**Product brief: cell contact system for a 28-cell battery module**

**Who and why**
- Pack builders need one ready-made part that joins 28 prismatic cells in series and brings their voltages and temperatures to the battery management unit.

**It must fit**
- DIN 91252 PHEV2 cells, 148 mm wide, in two rows of 14. Cell pitch is 31 mm and row pitch 149 mm. Cells may face either way.
- Flat aluminium terminals, 105 mm apart on each cell, up to 17 x 20 mm, and up to 1.5 mm out of place. The builder laser-welds from above, must see each terminal, and needs a bare 15 mm circle there.
- Gas vents, 16 x 10 mm, midway between each cell's terminals. They must blow freely.
- Two output posts at one end, 15 mm below the terminals, 40.5 mm past the last ones and 22 mm either side of the middle. Each has two M5 bolts 14 mm apart, tightened to 4 Nm on 11 mm washers.
- Two latching 20-way plugs at the other end, one per 14 cells, never interchangeable. Sockets end within 100 mm of the last terminals. M3 fixings are available.
- Side walls 300 mm apart, and a lid 10 mm above the terminals.

**Targets**
- 100 A continuous, 250 A for 10 s, and 3 kA for 20 ms in a fault
- At most 8 W lost in the power conductors at 100 A
- 104 V nominal and 118 V fully charged, with a 1,500 V DC insulation test
- At least 8 mm between bare power conductors
- Every cell voltage and four temperatures
- A short between sensing lines clears itself
- Survives 0.2 mm of change in cell spacing, and condensation
- Mass at most 400 g

**Business**
- 50,000 a year
- Cost at most €30 ex works

**Maker**
- A metal-stamping and electronics shop. Its panels are at most 250 mm wide. Operators load jigs; there is no wire-by-wire assembly.

**Design reasoning**

**Getting 100 A across in short hops**

The loss limit sets the power path. 8 W at 100 A allows 0.8 mΩ in the power conductors, which are 27 links between 28 cells and the two outputs. If all cells face the same way, each link must cross a cell diagonally: √(105² + 31²) = 110 mm. If neighbours face opposite ways, a link only steps 31 mm to the next terminal. I turn every second cell. The current then zigzags down one row, crosses to the other and zigzags back, so both outputs arrive at the post end. It also keeps the power bars off the vents.

That gives 26 equal series bars, one row bridge and two output bars. A series bar is 53 x 33 x 1.5 mm, or 49.5 mm² of section. Along the metal, arch included, it is 33.5 mm from terminal to terminal, so in aluminium it has 0.0283 x 33.5 / 49.5 = 0.019 mΩ. Twenty-six of them make 0.50 mΩ. The diagonal links would have lost about 16 W at the same section.

The bridge has less room beside it, so it is 23 mm wide and 2 mm thick, 46 mm². The output bars are also 2 mm, with lugs 27 mm wide. The whole path comes to about 0.58 mΩ.

Copper of equal resistance needs 0.61 of the section but has 3.3 times the density. My aluminium bars weigh about 220 g; copper ones would weigh about 445 g and break the mass limit by themselves. Aluminium is also cheaper and welds readily to the aluminium terminals. Series bars and bridge are soft 1350. The output bars are 1050-H14, because a bolt at 4 Nm pulls about 4 kN, and 4,000 N over the 71 mm² under an 11 mm washer is 56 MPa. Soft metal would creep away from that. The lugs alone are nickel-plated, to keep oxide out of the bolted joint.

**Holding 29 live bars apart**

A moulded tray is the usual carrier. At 1.5 mm thick over the sheet's area it weighs about 220 g solid, or 150 g with a third cut away. With the bars and some 35 g of circuits and small parts, that uses up all 400 g. Two polyester films of 0.2 mm weigh about 70 g before any opening is cut, and they seal the bars' edges as well, except at openings. I choose films with heat-cured adhesive, pressed together over the bars.

The bottom film has a 20 x 23 mm window for each terminal, which is the largest terminal plus 1.5 mm a side. The top film leaves an 18 mm bare land over each, and a 4 mm hole in the bar lets the welder's camera find the terminal. The closest bare bar metal is on the underside, where neighbouring windows are 31 - 20 = 11 mm apart. The price is a narrow bond: at the ends of the series bars the bottom film laps only 1 mm.

**Thirty-eight sensing lines without a wire**

Each half needs 15 voltage taps for 14 cells, plus two thermistors with two lines each. That is 19 lines, and a 20-way socket takes them. As a loom this would be 38 wires a module, which the shop's labour rules out. I use printed circuits of 0.2 mm FR4, thin enough to bend, with one copper layer.

One circuit for both rows would fit the panel at 227 mm wide, but it is 505 mm long and mostly empty in the middle: 1,150 cm². Two separate circuits, each 72 mm wide, take 730 cm². Cost decides for two.

Each trunk is 34 mm wide and runs over the vents, so it has a 19 x 16 mm opening at every cell. A vent that must first tear a film doesn't blow freely, so both films are cut open there too, by 16.5 x 10.5 mm. Round the trunk's opening they still lap 1.25 mm at the sides, but only 0.5 mm at the locating holes.

Ordinary solder doesn't wet aluminium. A 0.3 mm nickel tab makes the joint: soldered to the circuit at one end, laser-welded to the bar at the other. It steps up 1.3 mm to a series bar and 1.8 mm to a 2 mm bar. The higher tabs have a rounder head so that nobody mixes them up. Four tabs have a forked heel with a thermistor between the prongs, under epoxy.

For shorts, an etched neck in the trace costs nothing. But the weakest fault, one empty cell of 2.5 V across two of the longest traces and their protection, gives only about 0.9 A, and a 0.2 mm neck would survive it. The strongest is 118 V over two traces of about 0.93 Ω and two fuses of about 0.5 Ω, or 41 A. A bought 1206 chip fuse of 0.375 A, rated 125 V DC and 50 A breaking, covers both ends. Each of the 30 taps gets one on its pad, next to the tab; at the trunk it would leave some 40 mm of trace along the arm unprotected. Twenty-six sit in closed pockets of the top film. The four pads with thermistors lie bare, so there the fuse is under epoxy. It needs 3 mm beside the tab where the plain pad has 2 mm, so these four pads are 1 mm wider.

**Cells that move**

Cell spacing changes by 0.2 mm. Each series bar and the bridge has a low cross arch with 45° flanks, and the top film is open there. The lid keeps it low: a series bar's arch tops out 5.2 mm above the terminals, the bridge's 5.6 mm. I don't count on it as a spring. I estimate that it is elastic for only about a hundredth of a millimetre, and then the soft metal yields. The module's end plates must limit the growth.

To spare the solder, each tab sits on a hooked arm 6 mm wide, which lies free in a window through both films.

**The two ends**

The output bars step down 15 mm to the posts, each with two 5.5 mm holes. They are bolted before the cells are welded, so that the play at the terminals takes up the stack of tolerances.

At the other end each circuit's tail carries a bought right-angle socket; an upright one would use up the lid's height. A rib inside, on opposite sides in the two codings, bars the wrong plug. A 1.5 mm G10 plate under the tail takes the plug's push and two M3 screws. Epoxy covers the solder tails.

**Making and assembling 50,000**

Bars and tabs come from progressive dies, so bends have an inner radius of at least one thickness. One series bar serves all 26 places. Its two jig holes are 3 and 2 mm, so a turned bar won't go on the pins. The films are cut with steel-rule dies. The stiffeners are routed and drilled from sheet.

1. Glue the stiffeners under the tails.
2. Place fuses, tabs, thermistors and socket on a stepped carrier, and reflow.
3. Dispense epoxy over thermistors, the four fuses beside them and pins.
4. On the press jig, lay the bottom film, 29 bars, both circuits and the top film; press hot and cool flat.
5. Laser-weld the tabs through their windows, then test.

The top film must stretch over the bars. With 45° walls it stretches about 14% across the usual 9 mm gap, and about 24% across the 6 mm gap beside each output bar. That place needs a pressing test.

**Check against the brief**

- Loss at 100 A: 5.8 W at 20 °C and about 6.7 W at 60 °C, met. The steady temperature at 100 A is to be tested on the cells.
- 250 A for 10 s: the bridge, the smallest section, warms by about 3.4 K with no cooling. 3 kA for 20 ms adds about 1 K. Met for the bars; welds to be tested.
- Bare power conductors: 11 mm at the closest, met.
- 118 V charged: fuses and sockets are rated 125 V, met. 1,500 V DC: to be tested on each laminate.
- Voltages and temperatures: 28 cells and four thermistors, met.
- Sensing shorts: fuse ratings cover the calculated range; clearing to be tested. All 30 fuses sit on the pads, so the traces along the arms are protected too.
- Terminals: 18 mm bare land, sighting hole and 1.5 mm of play, met.
- Vents: the trunk opening narrows to 11.5 mm at locating holes, and the films' openings are 16.5 x 10.5 mm. Both are clear of a 16 x 10 mm vent in its place, met there. A vent 1.5 mm aside, as the terminals may lie, has up to 1.25 mm of its edge under the films; blowing is to be tested like that. I must ask the buyer whether vents lie so far aside; if they do, the films' openings must grow to 19.5 x 13.5 mm, and the trunk's with them.
- 0.2 mm of movement: to be tested. The yielding arches and the thin FR4 arms are the weak spots. The arches yield at every cycle, so their fatigue life must be worked out first, for a number of cycles the buyer has yet to give; if it is too short, they must become stacks of thin foil. Over a row, 13 x 0.2 = 2.6 mm adds up, and the strain in trunk, films and arms isn't worked out yet.
- Condensation: to be tested. Lands and arches stay bare, as do the tabs' nickel-to-aluminium welds, which need a sealing coat if they corrode, and the test must cover the narrow seal round the trunk's openings.
- Posts: bolt positions and 15 mm drop as given, met. At 4 Nm, 56 MPa stays under the 85 MPa proof stress of 1050-H14; the clamp force left after warm creep is to be tested.
- Plugs: sockets end 90.5 mm past the last terminals, and the ribs keep the plugs apart, met.
- Walls and lid: 293 mm wide; 7.7 mm high at the sockets. Met.
- Mass: about 320 g, met.
- Panel width: 72 mm, met. No wires are laid by hand, met.
- 50,000 a year: not shown; press and weld cycle times must be worked out.
- €30: not costed, which must be done before release. Aluminium, one common series bar, single-layer copper and two narrow circuits serve it.

The laminate can't be repaired, nor exchanged once it is welded to the cells: a fuse blown in service means a new module.

design.py (build123d, millimetres) builds the pieces and their assembly, and ends with product, the parts list, where each made piece names the folder of its shop programs. Its other words: bodies: what moves as one, the first standing still; joins: how the copies of a body hold; order: each copy with the way it comes from, and how far; stands: false if it is held, hung or bolted down; mounted: what a wall, door or bench holds; part_of: the larger machine; yearly: how many are made in a year; spec: the ratings, loads, sizes and flows of such a product.

FILE: design.py
"""Cell contact system for 28 prismatic cells in series: busbars and two flexible circuits, hot-pressed between films."""
from collections import namedtuple

from build123d import *


# The weld lands sit on DIN 91252 PHEV2 cells, 148 x 26.5, stacked with spacers of 4.5
CELLS, CELL_PITCH, ROW_PITCH, POLE_SPAN = 14, 31, 149, 105
TERMINAL, TERMINAL_PLAY = (17, 20), 1.5  # the largest flat terminal, and how far it may lie aside
FAR, NEAR = 1, -1
ROWS = (FAR, NEAR)
ROW_Y = ROW_PITCH / 2
INNER_Y = ROW_Y - POLE_SPAN / 2
CELL_X = [(i - (CELLS - 1) / 2) * CELL_PITCH for i in range(CELLS)]
CELL_VOLTS, AMPS = 3.7, 100

# Busbars
BAR_T, END_BAR_T = 1.5, 2  # the narrower bridge and outputs are thicker, for a like section
BAR_L, BAR_BACK, BAR_FRONT, BAR_R = 53, 14, 19, 2  # back and front from the terminal; the front faces the circuit
SIGHT_D, JIG_D = 4, 2.5
BAR_JIG_D = {-1: 3, 1: 2}  # front and back differ, so a turned bar does not go on the jig's pins
BAR_JIG, END_JIG = (20.5, 9.5), (6.5, 14.5)  # from the bar's middle; from the terminal
ARCH_RISE, ARCH_R = 5, 2.5  # flanks at 45 degrees, to where they would meet
BRIDGE_W = 23
OUTPUT_HEEL, OUTPUT_SHOULDER, OUTPUT_KNEE, OUTPUT_TIP = -14, 10.5, 22.5, 48  # from the terminal
LUG_W, LUG_R, LUG_BEND_R, SHOULDER_R = 27, 4, 3, 3
LUG_DROP = 15  # down to the module's output post
# The lugs are bolted before their lands are welded, so the terminals' play takes up the stack
BOLT_D, BOLT_PITCH, BOLT_EDGE = 5.5, 14, 7.5  # ISO 273 medium holes; M5 bolts at 4 Nm on conical washers

# Flexible circuits; u runs from a tab toward its arm's root, v outward from the trunk's middle
FLEX_T = 0.2
TRUNK_W, TRUNK_END = 34, 214
TAIL_OFFSET, JOG_FROM, JOG_TO, TAIL_END, TAIL_R = 22, -231.5, -249.5, -291, 3.5
TAIL_END_R = 1
TAIL_HOLE_D, TAIL_HOLE_X, TAIL_HOLE_PITCH, NEAR_HOLE_X = 1.5, -260.5, 28, -218
ARM_W, ARM_SLOT, ARM_ROOT_U, ARM_LOW, ARM_HIGH, ARM_R = 6, 4, 22.5, 18.5, 30.5, 1.5
ARM_RETURN_U = ARM_ROOT_U - ARM_W - ARM_SLOT
PAD_W = 11
SENSOR_PAD_EDGE = 6.5  # from the tab's middle; away from the arm, a sensor's pad is wider for its fuse
PAD_LOW = 18  # a covered pad reaches further in, so the film bonds all round its fuse
VENT, EYE_D = (19, 16, 2), 5.5  # gas passage in the trunk over each cell's vent; rim of a locating hole
LOCATE_X, LOCATE_PITCH = (-170.5, -19, 174), 17

# Nickel tabs, fuses and thermistors
TAB_W, TAB_R, TAB_TO = 7, 0.8, 40
TAB_T, TAB_BEND_R = 0.3, 0.3
TAB_FROM, TAB_KNEE = 23, 32.8  # the soldered foot reaches past the tab's centre of mass
TAB_HOLE_D, TAB_HOLE_V = 1.5, 27  # solder rises in a sense tab's hole and keys it
TAB_HEAD_R = {BAR_T: TAB_R, END_BAR_T: 2.5}  # a rounder head marks the tabs with the higher step
TAB_OFFSET, BRIDGE_TAB_OFFSET, OUTPUT_TAB_OFFSET = 13, -2, -4.5
SENSOR_V = 23
FORK_FROM, FORK_TO, FORK_W, FORK_R = 21, 24.5, 4.5, 0.5  # the thermistor's traces leave by the open end
SENSOR_TAPS = {FAR: (4, 13), NEAR: (3, 14)}  # counted in cells from the bridge
RIGHT_TAPS = {FAR: range(1, 12, 2), NEAR: range(2, 11, 2)}  # tabs on the output side of their arch
CHIP = (1.6, 0.8, 0.5)  # EIA 0603
FUSE, FUSE_PLAY = (3.2, 1.6, 0.6), 0.4  # EIA 1206, and its room in a shut pocket of the top film
PAD_FUSE = (-1, 20.4)  # behind a sense tab's heel
SENSOR_FUSE = (-4.8, 25)  # beside a sensor tab and turned along it; the pad lies bare, so the fuse is potted
DOT, DOT_H, DOT_R = 5.5, 0.9, 1  # potting over the chip
FUSE_DOT = (4.4, 2.6)  # potting over a sensor's fuse, up to the tab's edge

# Films
FILM_T = 0.2  # with adhesive
FILM_L, FILM_W, FILM_R = 437, 293, 2.5
NOTCH_DEPTH, NOTCH_FROM, NOTCH_TO = 3, 56.5, 116
LAND_D, JIG_WINDOW, ARCH_WINDOW, BRIDGE_WINDOW, ARCH_PLAY = 18, 4, 13, 14, 0.5
TAB_WINDOW, ARM_PLAY, WINDOW_R = (9, 7.5), 0.5, 1
END_JIG_WINDOW = 3.5
VENT_WINDOW = (16.5, 10.5, 0.8)  # clears a vent of 16 x 10, corners too

# Stiffeners and connectors
STIFF_L, STIFF_W, STIFF_R = 18, 45, 3.5
STIFF_T = 1.5
STIFF_HOLE_D, STIFF_HOLES = 4, [(1.5, 18.5), (-1.5, -18.5)]
WASHER_ROOM = 8  # the circuit is cut back further at these holes, to seat M3 screws on ISO 7089 washers
STIFF_X = TAIL_END + STIFF_L / 2
SOCKET_BACK_X, SOCKET_L, SOCKET_W, SOCKET_H = -279.5, 12.5, 25, 7.5
KEY_L, KEY_W, KEY_PITCH = 2, 3, 9
SOCKET_WALL, SOCKET_FLOOR, CATCH = 1, 3, (1.5, 4, 0.6)  # room and catch for the latching plug
CODE_RIB, CODE_Y = (1.5, 1), 7  # a rib in the socket, on opposite sides in codings A and B, bars the other plug
PINS, PIN_PITCH, PIN_W, PIN_L, PIN_ROWS = 20, 1, 0.5, 9, (2.5, 4.5)  # two staggered rows at 2 mm
PIN_LEG, PIN_TOE = 1, 3  # behind the housing
PIN_Y = [(i - (PINS - 1) / 2) * PIN_PITCH for i in range(PINS)]
ANCHOR_L, ANCHOR_H, ANCHOR_FOOT, ANCHOR_T = 9, 7, 1.2, 0.4
BEAD_L, BEAD_W, BEAD_H, BEAD_R = 4.5, 24, 6, 3

BAR_W = BAR_BACK + BAR_FRONT
BAR_EDGE_V = POLE_SPAN / 2 - BAR_FRONT
BRIDGE_L = 2 * (INNER_Y + BAR_FRONT)

# A tap: its cell count from the bridge, the x of its bar and of its tab, its side of the trunk, the way to its arm's root
Tap = namedtuple("Tap", "row number bar_x x side hand bar_t sensor")
# A stamping: its middle line (x, z), its plan (x, y, corner radius), its holes (x, y, d), the plan of a notch
Stamping = namedtuple("Stamping", "t bend_r path plan holes notch", defaults=[None])


def row_taps(row):
    taps = []
    for n in range(CELLS + 1):
        if n == 0:
            bar_x, offset, hand, bar_t = CELL_X[0], BRIDGE_TAB_OFFSET, 1, END_BAR_T
        elif n == CELLS:
            bar_x, offset, hand, bar_t = CELL_X[-1], OUTPUT_TAB_OFFSET, -1, END_BAR_T
        else:
            offset = TAB_OFFSET if n in RIGHT_TAPS[row] else -TAB_OFFSET
            bar_x, hand, bar_t = CELL_X[n] - CELL_PITCH / 2, 1, BAR_T
        taps.append(Tap(row, n, bar_x, bar_x + offset, row if n % 2 else -row, hand, bar_t, n in SENSOR_TAPS[row]))
    return taps


def beside_trunk(tap, x, v=0):
    """A place on the tap's side of its trunk, with +y pointing away from the trunk."""
    return Location((x, tap.row * ROW_Y + tap.side * v), 0 if tap.side > 0 else 180)


def on_arm(tap, u, v):
    return tap.x + tap.hand * u, tap.side * v


def fuse_spot(tap):
    return SENSOR_FUSE if tap.sensor else PAD_FUSE


TAPS = row_taps(FAR) + row_taps(NEAR)
BAR_PLACES = [beside_trunk(tap, tap.bar_x, POLE_SPAN / 2) for tap in TAPS if 0 < tap.number < CELLS]
FUSE_PLACES = [Pos(0, tap.row * ROW_Y) * Location(on_arm(tap, *fuse_spot(tap)), 90 if tap.sensor else 0) for tap in TAPS]
BRIDGE_PLACE = Location((CELL_X[0], 0), -90)
OUTPUT_PLACES = {row: Pos(CELL_X[-1], row * INNER_Y) for row in ROWS}


def corners(x0, x1, y0, y1, r):
    return [(x0, y0, r), (x1, y0, r), (x1, y1, r), (x0, y1, r)]


def arch_path(length, t):
    return [(-length / 2, t / 2), (-ARCH_RISE, t / 2), (0, t / 2 + ARCH_RISE), (ARCH_RISE, t / 2), (length / 2, t / 2)]


SERIES_BAR = Stamping(
    BAR_T, ARCH_R, arch_path(BAR_L, BAR_T), corners(-BAR_L / 2, BAR_L / 2, -BAR_FRONT, BAR_BACK, BAR_R),
    [(s * CELL_PITCH / 2, 0, SIGHT_D) for s in (-1, 1)] + [(s * BAR_JIG[0], s * BAR_JIG[1], d) for s, d in BAR_JIG_D.items()])
ROW_BRIDGE = Stamping(
    END_BAR_T, ARCH_R, arch_path(BRIDGE_L, END_BAR_T), corners(-BRIDGE_L / 2, BRIDGE_L / 2, -BRIDGE_W / 2, BRIDGE_W / 2, BAR_R),
    [(s * INNER_Y, 0, SIGHT_D) for s in (-1, 1)] + [(s * (INNER_Y + END_JIG[1]), END_JIG[0], JIG_D) for s in (-1, 1)])


def output_bar(row):
    high, low = END_BAR_T / 2, END_BAR_T / 2 - LUG_DROP
    path = [(OUTPUT_HEEL, high), (OUTPUT_KNEE, high), (OUTPUT_KNEE, low), (OUTPUT_TIP, low)]
    plan = [(OUTPUT_HEEL, -LUG_W / 2, BAR_R), (OUTPUT_TIP, -LUG_W / 2, LUG_R), (OUTPUT_TIP, LUG_W / 2, LUG_R),
            (OUTPUT_SHOULDER, LUG_W / 2, SHOULDER_R), (OUTPUT_SHOULDER, BAR_FRONT, BAR_R), (OUTPUT_HEEL, BAR_FRONT, BAR_R)]
    holes = [(0, 0, SIGHT_D), (END_JIG[0], row * END_JIG[1], JIG_D)]
    holes += [(OUTPUT_TIP - BOLT_EDGE, s * BOLT_PITCH / 2, BOLT_D) for s in (-1, 1)]
    return Stamping(END_BAR_T, LUG_BEND_R, path, [(x, row * y, r) for x, y, r in plan][::row], holes)


def tab(bar_t, sensor):
    """It steps up from the circuit onto a bar of this thickness. A sensor tab's heel is a fork round the thermistor."""
    heel, hole = (FORK_FROM, SENSOR_V) if sensor else (TAB_FROM, TAB_HOLE_V)
    low, high, half, head_r = TAB_T / 2, TAB_T / 2 + bar_t - FLEX_T, TAB_W / 2, TAB_HEAD_R[bar_t]
    path = [(heel, low), (TAB_KNEE, low), (TAB_KNEE, high), (TAB_TO, high)]
    plan = [(heel, -half, TAB_R), (TAB_TO, -half, head_r), (TAB_TO, half, head_r), (heel, half, TAB_R)]
    fork = corners(heel - 2 * FORK_R, FORK_TO, -FORK_W / 2, FORK_W / 2, FORK_R)
    return Stamping(TAB_T, TAB_BEND_R, path, plan, [(hole, 0, TAB_HOLE_D)], fork if sensor else None)


def rounded(plan):
    """The face inside corners (x, y, radius)."""
    with BuildSketch() as shape:
        Polygon(*[(x, y) for x, y, _ in plan], align=None)
        for x, y, r in plan:
            if r:
                fillet(shape.vertices().sort_by_distance((x, y, 0))[0], r)
    return shape.face()


def stamped(piece):
    with BuildPart() as part:
        with BuildSketch(Plane.XZ):
            with BuildLine():
                FilletPolyline(*piece.path, radius=piece.bend_r + piece.t / 2)
            trace(line_width=piece.t)
        extrude(amount=BAR_W, both=True)
        with BuildSketch():
            add(rounded(piece.plan))
            for x, y, d in piece.holes:
                with Locations((x, y)):
                    Circle(d / 2, mode=Mode.SUBTRACT)
            if piece.notch:
                add(rounded(piece.notch), mode=Mode.SUBTRACT)
        extrude(amount=2 * LUG_DROP, both=True, mode=Mode.INTERSECT)
    return part.part


def make_series_bar():
    return stamped(SERIES_BAR)


def make_row_bridge():
    return stamped(ROW_BRIDGE)


def make_plus_bar():
    return stamped(output_bar(FAR))


def make_minus_bar():
    return stamped(output_bar(NEAR))


def make_sense_tab():
    return stamped(tab(BAR_T, sensor=False))


def make_sensor_tab():
    return stamped(tab(BAR_T, sensor=True))


def make_end_sense_tab():
    return stamped(tab(END_BAR_T, sensor=False))


def make_end_sensor_tab():
    return stamped(tab(END_BAR_T, sensor=True))


def arm_face(tap, plan):
    return rounded([(*on_arm(tap, u, v), r) for u, v, r in plan][::tap.hand * tap.side])


def arm_plan(tap):
    """A hooked arm and its pad, on a stub of the trunk that rounds its root."""
    root, back, w, pad, edge = ARM_ROOT_U, ARM_RETURN_U, ARM_W / 2, PAD_W / 2, TRUNK_W / 2
    outer = SENSOR_PAD_EDGE if tap.sensor else pad
    heel = [(-outer, ARM_LOW)] if tap.sensor else [(-pad, PAD_LOW), (pad / 2, PAD_LOW), (pad, ARM_LOW)]
    hook = [(root + w, edge), (root + w, ARM_HIGH), (back - w, ARM_HIGH), (back - w, ARM_LOW + ARM_W),
            (pad, ARM_LOW + ARM_W), (pad, TAB_KNEE), (-outer, TAB_KNEE), *heel, (back + w, ARM_LOW),
            (back + w, ARM_HIGH - ARM_W), (root - w, ARM_HIGH - ARM_W), (root - w, edge)]
    stub = [(root - ARM_W, edge), (root - ARM_W, edge - w), (root + ARM_W, edge - w), (root + ARM_W, edge)]
    return [(u, v, 0) for u, v in stub] + [(u, v, ARM_R) for u, v in hook]


def circuit_outline(row):
    half, end = TRUNK_W / 2, TAIL_OFFSET
    trunk = [(TRUNK_END, -half), (TRUNK_END, half), (JOG_FROM, half), (JOG_FROM, end + half),
             (TAIL_END, end + half), (TAIL_END, end - half), (JOG_TO, end - half), (JOG_TO, -half)]
    with BuildSketch() as outline:
        add(rounded([(x, row * y, TAIL_END_R if x == TAIL_END else TAIL_R) for x, y in trunk][::row]))
        add([arm_face(tap, arm_plan(tap)) for tap in row_taps(row)])
        with Locations(*[(x, 0) for x in CELL_X]):
            RectangleRounded(*VENT, mode=Mode.SUBTRACT)
        with Locations(*[(x, 0) for x in LOCATE_X]), GridLocations(0, LOCATE_PITCH, 1, 2):
            eyes = Circle(EYE_D / 2)
            fillet([v for v in outline.vertices() if eyes.distance_to(v) < FLEX_T], WINDOW_R)
            Circle(JIG_D / 2, mode=Mode.SUBTRACT)
        with Locations((TAIL_HOLE_X, row * TAIL_OFFSET)), GridLocations(0, TAIL_HOLE_PITCH, 1, 2):
            Circle(TAIL_HOLE_D / 2, mode=Mode.SUBTRACT)
        with Locations((STIFF_X, row * TAIL_OFFSET)), Locations(*STIFF_HOLES):
            Circle(WASHER_ROOM / 2, mode=Mode.SUBTRACT)
        if row == NEAR:
            with Locations((NEAR_HOLE_X, 0)):
                Circle(TAIL_HOLE_D / 2, mode=Mode.SUBTRACT)
    return outline.face()


def circuit(row):
    with BuildPart() as flex:
        extrude(circuit_outline(row), FLEX_T)
    return flex.part


def make_far_circuit():
    return circuit(FAR)


def make_near_circuit():
    return circuit(NEAR)


def film_blank(top):
    """A film as it is cut. Both open at arms and vents; the top one at lands, arches and tabs, the bottom one at terminals."""
    with BuildSketch() as blank:
        RectangleRounded(FILM_L, FILM_W, FILM_R)
        with Locations((-FILM_L / 2, 0)), GridLocations(0, NOTCH_FROM + NOTCH_TO, 1, 2):
            RectangleRounded(2 * NOTCH_DEPTH, NOTCH_TO - NOTCH_FROM, WINDOW_R, mode=Mode.SUBTRACT)
        with Locations((END_JIG[0], 0)), GridLocations(2 * CELL_X[-1], 2 * (INNER_Y + END_JIG[1]), 2, 2):
            Circle((END_JIG_WINDOW if top else JIG_D) / 2, mode=Mode.SUBTRACT)
        with GridLocations(CELL_PITCH, ROW_PITCH, CELLS, 2):
            RectangleRounded(*VENT_WINDOW, mode=Mode.SUBTRACT)
        with Locations(*[(x, row * ROW_Y) for x in LOCATE_X for row in ROWS]), GridLocations(0, LOCATE_PITCH, 1, 2):
            Circle(JIG_D / 2, mode=Mode.SUBTRACT)
        windows = []
        for tap in TAPS:
            start = -SENSOR_PAD_EDGE - ARM_PLAY if tap.sensor else PAD_W / 2
            window = corners(start, ARM_ROOT_U + ARM_W / 2 + ARM_PLAY, TRUNK_W / 2 - FLEX_T, ARM_HIGH + ARM_PLAY, WINDOW_R)
            windows.append(Pos(0, tap.row * ROW_Y) * arm_face(tap, window))
        add(windows, mode=Mode.SUBTRACT)
        if top:
            with Locations(*BAR_PLACES):
                SlotCenterToCenter(CELL_PITCH, LAND_D, mode=Mode.SUBTRACT)
                with PolarLocations(0, 2):
                    ear = (Vector(CELL_PITCH / 2, 0) + Vector(BAR_JIG)) / 2
                    SlotCenterPoint(ear, BAR_JIG, JIG_WINDOW, mode=Mode.SUBTRACT)
            with GridLocations(2 * CELL_X[-1], 2 * INNER_Y, 2, 2):
                Circle(LAND_D / 2, mode=Mode.SUBTRACT)
            with Locations(*BAR_PLACES), Locations((0, (BAR_BACK - BAR_FRONT) / 2)):
                Rectangle(ARCH_WINDOW, BAR_W + 2 * ARCH_PLAY, mode=Mode.SUBTRACT)
            with Locations(BRIDGE_PLACE):
                Rectangle(BRIDGE_WINDOW, BRIDGE_W + 2 * ARCH_PLAY, mode=Mode.SUBTRACT)
            with Locations(*[beside_trunk(tap, tap.x, BAR_EDGE_V + TAB_WINDOW[1] / 2) for tap in TAPS]):
                RectangleRounded(*TAB_WINDOW, WINDOW_R, mode=Mode.SUBTRACT)
        else:
            with GridLocations(CELL_PITCH, ROW_PITCH, CELLS, 2), GridLocations(0, POLE_SPAN, 1, 2):
                RectangleRounded(*[size + 2 * TERMINAL_PLAY for size in TERMINAL], WINDOW_R, mode=Mode.SUBTRACT)
    return blank.face()


def make_bottom_film():
    with BuildPart() as film:
        extrude(film_blank(top=False), FILM_T)
    return film.part


def mound(plan, height):
    """The room under the top film at one part: its plan, with walls that fall away at 45 degrees."""
    with BuildPart() as room:
        with BuildSketch():
            add(rounded(plan))
            offset(amount=height, kind=Kind.INTERSECTION)
        extrude(amount=height, taper=45)
    return room.part


def layup_relief():
    """The relief of bars, circuits, tabs and fuses, which the top film follows."""
    bar = mound(SERIES_BAR.plan, BAR_T)
    trunk = mound(corners(JOG_FROM, TRUNK_END, -TRUNK_W / 2, TRUNK_W / 2, TAIL_R), FLEX_T)
    pad = {sensor: mound(corners(-half, half, 0, TAB_KNEE, ARM_R), FLEX_T)
           for sensor, half in ((False, PAD_W / 2), (True, SENSOR_PAD_EDGE))}
    root = mound(corners(-ARM_W / 2 - ARM_R, ARM_W / 2 + ARM_R, 0, ARM_LOW, ARM_R), FLEX_T)
    foot = mound(corners(-TAB_W / 2, TAB_W / 2, TAB_FROM, TAB_TO, TAB_R), FLEX_T + TAB_T)
    step = TAB_KNEE - TAB_BEND_R - TAB_T / 2
    head = {t: mound(corners(-TAB_W / 2, TAB_W / 2, step, TAB_TO, 0), t + TAB_T) for t in (BAR_T, END_BAR_T)}
    mounds = [place * bar for place in BAR_PLACES] + [BRIDGE_PLACE * mound(ROW_BRIDGE.plan, END_BAR_T)]
    for row in ROWS:
        mounds += [OUTPUT_PLACES[row] * mound(output_bar(row).plan, END_BAR_T), Pos(0, row * ROW_Y) * trunk]
    mounds += [beside_trunk(tap, tap.x) * shape for tap in TAPS for shape in (pad[tap.sensor], foot, head[tap.bar_t])]
    mounds += [beside_trunk(tap, tap.x + tap.hand * ARM_ROOT_U) * root for tap in TAPS]
    x, y = [size / 2 + FUSE_PLAY for size in FUSE[:2]]
    fuse = mound(corners(-x, x, -y, y, FUSE_PLAY), FLEX_T + FUSE[2])
    mounds += [place * fuse for tap, place in zip(TAPS, FUSE_PLACES) if not tap.sensor]
    with BuildPart() as layup:
        Box(2 * FILM_L, 2 * FILM_W, BAR_T, align=(Align.CENTER, Align.CENTER, Align.MAX))
        add(mounds)
    return layup.part


def make_top_film():
    layup = layup_relief()
    with BuildPart() as film:
        extrude(film_blank(top=True), ARCH_RISE)
        add(Pos(0, 0, FILM_T) * layup, mode=Mode.INTERSECT)
        add(layup, mode=Mode.SUBTRACT)
    return film.part


def make_stiffener():
    with BuildPart() as plate:
        with BuildSketch():
            RectangleRounded(STIFF_L, STIFF_W, STIFF_R)
        extrude(amount=STIFF_T)
        with Locations(*STIFF_HOLES):
            Hole(STIFF_HOLE_D / 2)
    return plate.part


def make_connector_housing(row):
    """Its back stands at x = 0, and its mouth faces -x."""
    with BuildPart() as housing:
        Box(SOCKET_L, SOCKET_W, SOCKET_H, align=(Align.MAX, Align.CENTER, Align.MIN))
        fillet(housing.edges().filter_by(Axis.X).group_by(Axis.Z)[-1], SOCKET_WALL / 2)
        with Locations((-SOCKET_FLOOR, 0, SOCKET_WALL)):
            Box(SOCKET_L, SOCKET_W - 2 * SOCKET_WALL, SOCKET_H - 2 * SOCKET_WALL,
                align=(Align.MAX, Align.CENTER, Align.MIN), mode=Mode.SUBTRACT)
        with Locations((-SOCKET_L, 0, SOCKET_H)), GridLocations(0, KEY_PITCH, 1, 2):
            Box(2 * KEY_L, KEY_W, 2 * SOCKET_WALL, mode=Mode.SUBTRACT)
        with BuildSketch(Plane.XZ), Locations((-SOCKET_L, SOCKET_H - SOCKET_WALL)):
            Polygon((0, 0), (CATCH[0], -CATCH[2]), (CATCH[0], 0), align=None)
        extrude(amount=CATCH[1] / 2, both=True)
        with Locations((0, row * CODE_Y, SOCKET_WALL)):
            Box(SOCKET_L, *CODE_RIB, align=(Align.MAX, Align.CENTER, Align.MIN))
        add(make_connector_contacts(), mode=Mode.SUBTRACT)
    return housing.part


def make_connector_contacts():
    with BuildPart() as contacts:
        for i, y in enumerate(PIN_Y):
            z, heel = PIN_ROWS[i % 2], PIN_LEG + PIN_W
            with BuildSketch(Plane.XZ.offset(-y)):
                Polygon((-PIN_L, z), (PIN_LEG, z), (PIN_LEG, 0), (PIN_TOE, 0), (PIN_TOE, PIN_W),
                        (heel, PIN_W), (heel, z + PIN_W), (-PIN_L, z + PIN_W), align=None)
            extrude(amount=PIN_W / 2, both=True)
        with BuildSketch(Plane.YZ.offset(-SOCKET_L / 2)):
            with Locations((SOCKET_W / 2, 0)):
                Rectangle(ANCHOR_T, ANCHOR_H, align=Align.MIN)
                Rectangle(ANCHOR_FOOT, ANCHOR_T, align=Align.MIN)
            mirror(about=Plane.YZ)
        extrude(amount=ANCHOR_L / 2, both=True)
    return contacts.part


def make_pin_potting():
    with BuildPart() as bead:
        Box(BEAD_L, BEAD_W, BEAD_H, align=(Align.MIN, Align.CENTER, Align.MIN))
        fillet([edge for edge in bead.edges() if edge.center().X > 1 and edge.center().Z > 1], BEAD_R)
        add(make_connector_contacts(), mode=Mode.SUBTRACT)
    return bead.part


def make_thermistor():
    with BuildPart() as chip:
        Box(*CHIP, align=(Align.CENTER, Align.CENTER, Align.MIN))
    return chip.part


def make_fuse():
    with BuildPart() as chip:
        Box(*FUSE, align=(Align.CENTER, Align.CENTER, Align.MIN))
    return chip.part


def make_sensor_potting():
    with BuildPart() as dot:
        with BuildSketch():
            RectangleRounded(DOT, DOT, DOT_R)
        extrude(amount=DOT_H)
        fillet(dot.edges().group_by(Axis.Z)[-1], DOT_R / 2)
        add([make_thermistor(), Rot(0, 0, 90) * Pos(-SENSOR_V, 0) * make_sensor_tab()], mode=Mode.SUBTRACT)
    return dot.part


def make_fuse_potting():
    with BuildPart() as dot:
        with BuildSketch():
            RectangleRounded(*FUSE_DOT, DOT_R)
        extrude(amount=DOT_H)
        fillet(dot.edges().group_by(Axis.Z)[-1], DOT_R / 2)
        add(make_fuse(), mode=Mode.SUBTRACT)
    return dot.part


TAB_NAMES = {(BAR_T, False): "Sense tab", (BAR_T, True): "Sensor tab",
             (END_BAR_T, False): "End sense tab", (END_BAR_T, True): "End sensor tab"}
TABS = {name: [tap for tap in TAPS if (tap.bar_t, tap.sensor) == kind] for kind, name in TAB_NAMES.items()}
SENSORS = [tap for tap in TAPS if tap.sensor]
CODING = {FAR: "A", NEAR: "B"}

if __name__ == "__main__":
    level, on_flex = Pos(0, 0, LUG_DROP), Pos(0, 0, LUG_DROP + FLEX_T)
    tab_places = {name: [on_flex * beside_trunk(tap, tap.x) * Rot(0, 0, 90) for tap in taps] for name, taps in TABS.items()}
    sensor_places = [on_flex * beside_trunk(tap, tap.x, SENSOR_V) for tap in SENSORS]
    tails = [Pos(0, row * (ROW_Y + TAIL_OFFSET)) for row in ROWS]
    socket_places = [on_flex * tail * Pos(SOCKET_BACK_X, 0) for tail in tails]
    series_bar, stiffener = make_series_bar(), make_stiffener()
    sense_tab, sensor_tab, end_sense_tab = make_sense_tab(), make_sensor_tab(), make_end_sense_tab()
    contacts, pin_potting = make_connector_contacts(), make_pin_potting()
    fuse, thermistor, sensor_potting = make_fuse(), make_thermistor(), make_sensor_potting()
    fuse_potting = make_fuse_potting()
    assembly = Compound(children=[
        level * Pos(0, 0, -FILM_T) * make_bottom_film(),  # Bottom film-1
        *[level * place * series_bar for place in BAR_PLACES],  # Series bar
        level * BRIDGE_PLACE * make_row_bridge(),  # Row bridge-1
        level * OUTPUT_PLACES[FAR] * make_plus_bar(),  # Plus bar-1
        level * OUTPUT_PLACES[NEAR] * make_minus_bar(),  # Minus bar-1
        level * Pos(0, ROW_Y) * make_far_circuit(),  # Far circuit-1
        level * Pos(0, -ROW_Y) * make_near_circuit(),  # Near circuit-1
        *[place * sense_tab for place in tab_places["Sense tab"]],  # Sense tab
        *[place * sensor_tab for place in tab_places["Sensor tab"]],  # Sensor tab
        *[place * end_sense_tab for place in tab_places["End sense tab"]],  # End sense tab
        tab_places["End sensor tab"][0] * make_end_sensor_tab(),  # End sensor tab-1
        *[on_flex * place * fuse for place in FUSE_PLACES],  # Fuse
        *[place * thermistor for place in sensor_places],  # Thermistor
        *[place * sensor_potting for place in sensor_places],  # Sensor potting
        *[on_flex * place * fuse_potting for tap, place in zip(TAPS, FUSE_PLACES) if tap.sensor],  # Fuse potting
        *[level * tail * Pos(STIFF_X, 0, -STIFF_T) * stiffener for tail in tails],  # Stiffener
        socket_places[0] * make_connector_housing(FAR),  # Connector housing A-1
        socket_places[0] * contacts,  # Connector contacts A-1
        socket_places[1] * make_connector_housing(NEAR),  # Connector housing B-1
        socket_places[1] * contacts,  # Connector contacts B-1
        *[place * pin_potting for place in socket_places],  # Pin potting
        level * make_top_film(),  # Top film-1
    ])

TAB_COPY = {tap: f"{name}-{i}" for name, taps in TABS.items() for i, tap in enumerate(taps, 1)}
FUSE_COPY = {tap: f"Fuse-{i}" for i, tap in enumerate(TAPS, 1)}
SERIES_COPIES = [f"Series bar-{i + 1}" for i in range(len(BAR_PLACES))]
BAR_COPY = dict(zip(TAPS, ["Row bridge-1", *SERIES_COPIES[:CELLS - 1], "Plus bar-1",
                           "Row bridge-1", *SERIES_COPIES[CELLS - 1:], "Minus bar-1"]))
BARS = list(dict.fromkeys(BAR_COPY.values()))
FILMS = ["Bottom film-1", "Top film-1"]


def lay(*copies):
    return {"put": list(copies), "from": [0, 0, 1], "travel": 30}


# The films' heat-cured adhesive bonds the lay-up for good: a blown fuse is not replaced.
# Tabs, chips and connector are reflowed to the circuit, on a carrier whose stepped pockets locate the tabs' heads.
# The tabs are laser-welded to their bars.
joins = [[*FILMS, "glue"]] + [[bar, film, "glue"] for bar in BARS for film in FILMS]
groups = []
for n, (row, flex) in enumerate(zip(ROWS, ("Far circuit-1", "Near circuit-1")), 1):
    sensors = {i: tap for i, tap in enumerate(SENSORS, 1) if tap.row == row}
    joins += [[flex, other, "glue"] for other in (*FILMS, f"Stiffener-{n}", f"Pin potting-{n}")]
    shell, pins = f"Connector housing {CODING[row]}-1", f"Connector contacts {CODING[row]}-1"
    joins += [[pins, flex, "solder"], [f"Pin potting-{n}", shell, "glue"]]
    for tap in row_taps(row):
        joins += [[TAB_COPY[tap], flex, "solder"], [TAB_COPY[tap], BAR_COPY[tap], "weld"], [FUSE_COPY[tap], flex, "solder"]]
    for i, tap in sensors.items():
        joins += [[f"Thermistor-{i}", flex, "solder"], [f"Sensor potting-{i}", TAB_COPY[tap], "glue"]]
        joins += [[f"Fuse potting-{i}", flex, "glue"]]
    groups.append({"group": f"sensing {n}", "steps": [
        {"put": [f"Stiffener-{n}"]},
        lay(flex),
        lay(*[copy[tap] for copy in (TAB_COPY, FUSE_COPY) for tap in row_taps(row)], *[f"Thermistor-{i}" for i in sensors]),
        lay(shell, pins),
        {"put": [f"Pin potting-{n}", *[f"{chip} potting-{i}" for chip in ("Sensor", "Fuse") for i in sensors]],
         "in_place": "poured"}]})


def made(names, material, finish, **more):
    return {name: {"folder": name.lower().replace(" ", "_"), "material": material, "finish": finish, **more} for name in names}


def coded(name, **more):
    """A connector maker's own series, in two codings as the tails' pin orders differ."""
    header = "right-angle surface-mount latching header, 20-way, 2 mm pitch, 125 V 2 A"
    return {f"{name} {code}": {"bought": f"{header}, coding {code}", **more} for code in CODING.values()}


product = {
    "name": "Battery cell contact system",
    "yearly": 50000,
    "pieces": {
        **made(["Bottom film"], "polyester film", "#2b2d2c plastic"),
        **made(["Top film"], "polyester film", "#2b2d2c plastic", set=True),
        **made(["Series bar", "Row bridge"], "aluminium 1350", "aluminium"),
        **made(["Plus bar", "Minus bar"], "aluminium 1050-H14", "aluminium"),  # the lug alone is nickel-plated
        **made(TABS, "nickel alloy 200", "nickel"),
        **made(["Far circuit", "Near circuit"], "FR4", "#e09a14 plastic", flexible=True),
        **made(["Stiffener"], "G10 laminate", "#dcd664 plastic"),
        # All three pottings are a non-sag epoxy paste, dispensed without a dam rather than poured
        **made(["Pin potting"], "cast epoxy", "#b4b4b0 plastic"),
        **made(["Sensor potting", "Fuse potting"], "cast epoxy", "#e2d2ac plastic"),
        "Fuse": {"bought": "fast chip fuse 1206, 0.375 A 125 V DC, breaking capacity 50 A", "material": "ceramic",
                 "finish": "#e2d2ac plastic", "grams": 0.01},
        "Thermistor": {"bought": "NTC chip thermistor 0603, 10 kohm 1%", "material": "ceramic", "finish": "black plastic", "grams": 0.005},
        **coded("Connector housing", material="PPS-GF40", finish="black plastic", grams=2),
        **coded("Connector contacts", material="brass C260", finish="tin", grams=1),
    },
    "bodies": {"sheet": ["Bottom film-1"]},  # tails and arms bend, and the soft arches yield as the cells swell
    "joins": joins,
    # The tabs are welded last, through the pressed top film's windows, not as the circuits are laid
    "order": [*groups, {"put": ["Bottom film-1"]}, lay(*BARS), lay("@sensing 1"), lay("@sensing 2"), lay("Top film-1")],
    "stands": False,
    "part_of": "battery module",
    # Welded to the cells; so are the output bars, and the module also holds the lugs and stiffeners
    "mounted": [*SERIES_COPIES, "Row bridge-1"],
    "spec": {"volts": round(2 * CELLS * CELL_VOLTS), "amps": AMPS, "hz": 0, "ka": 3, "bil_kv": 1.5, "watts_lost": 6,
             "cooling": "AN", "grams": 320, "size": [None, FILM_W, None],
             "mates": [[bar, "lug M5", [CELL_X[-1] + OUTPUT_TIP - BOLT_EDGE, row * INNER_Y + s * BOLT_PITCH / 2, 0], [0, 0, 1]]
                       for row, bar in zip(ROWS, ("Plus bar-1", "Minus bar-1")) for s in (-1, 1)]},
}
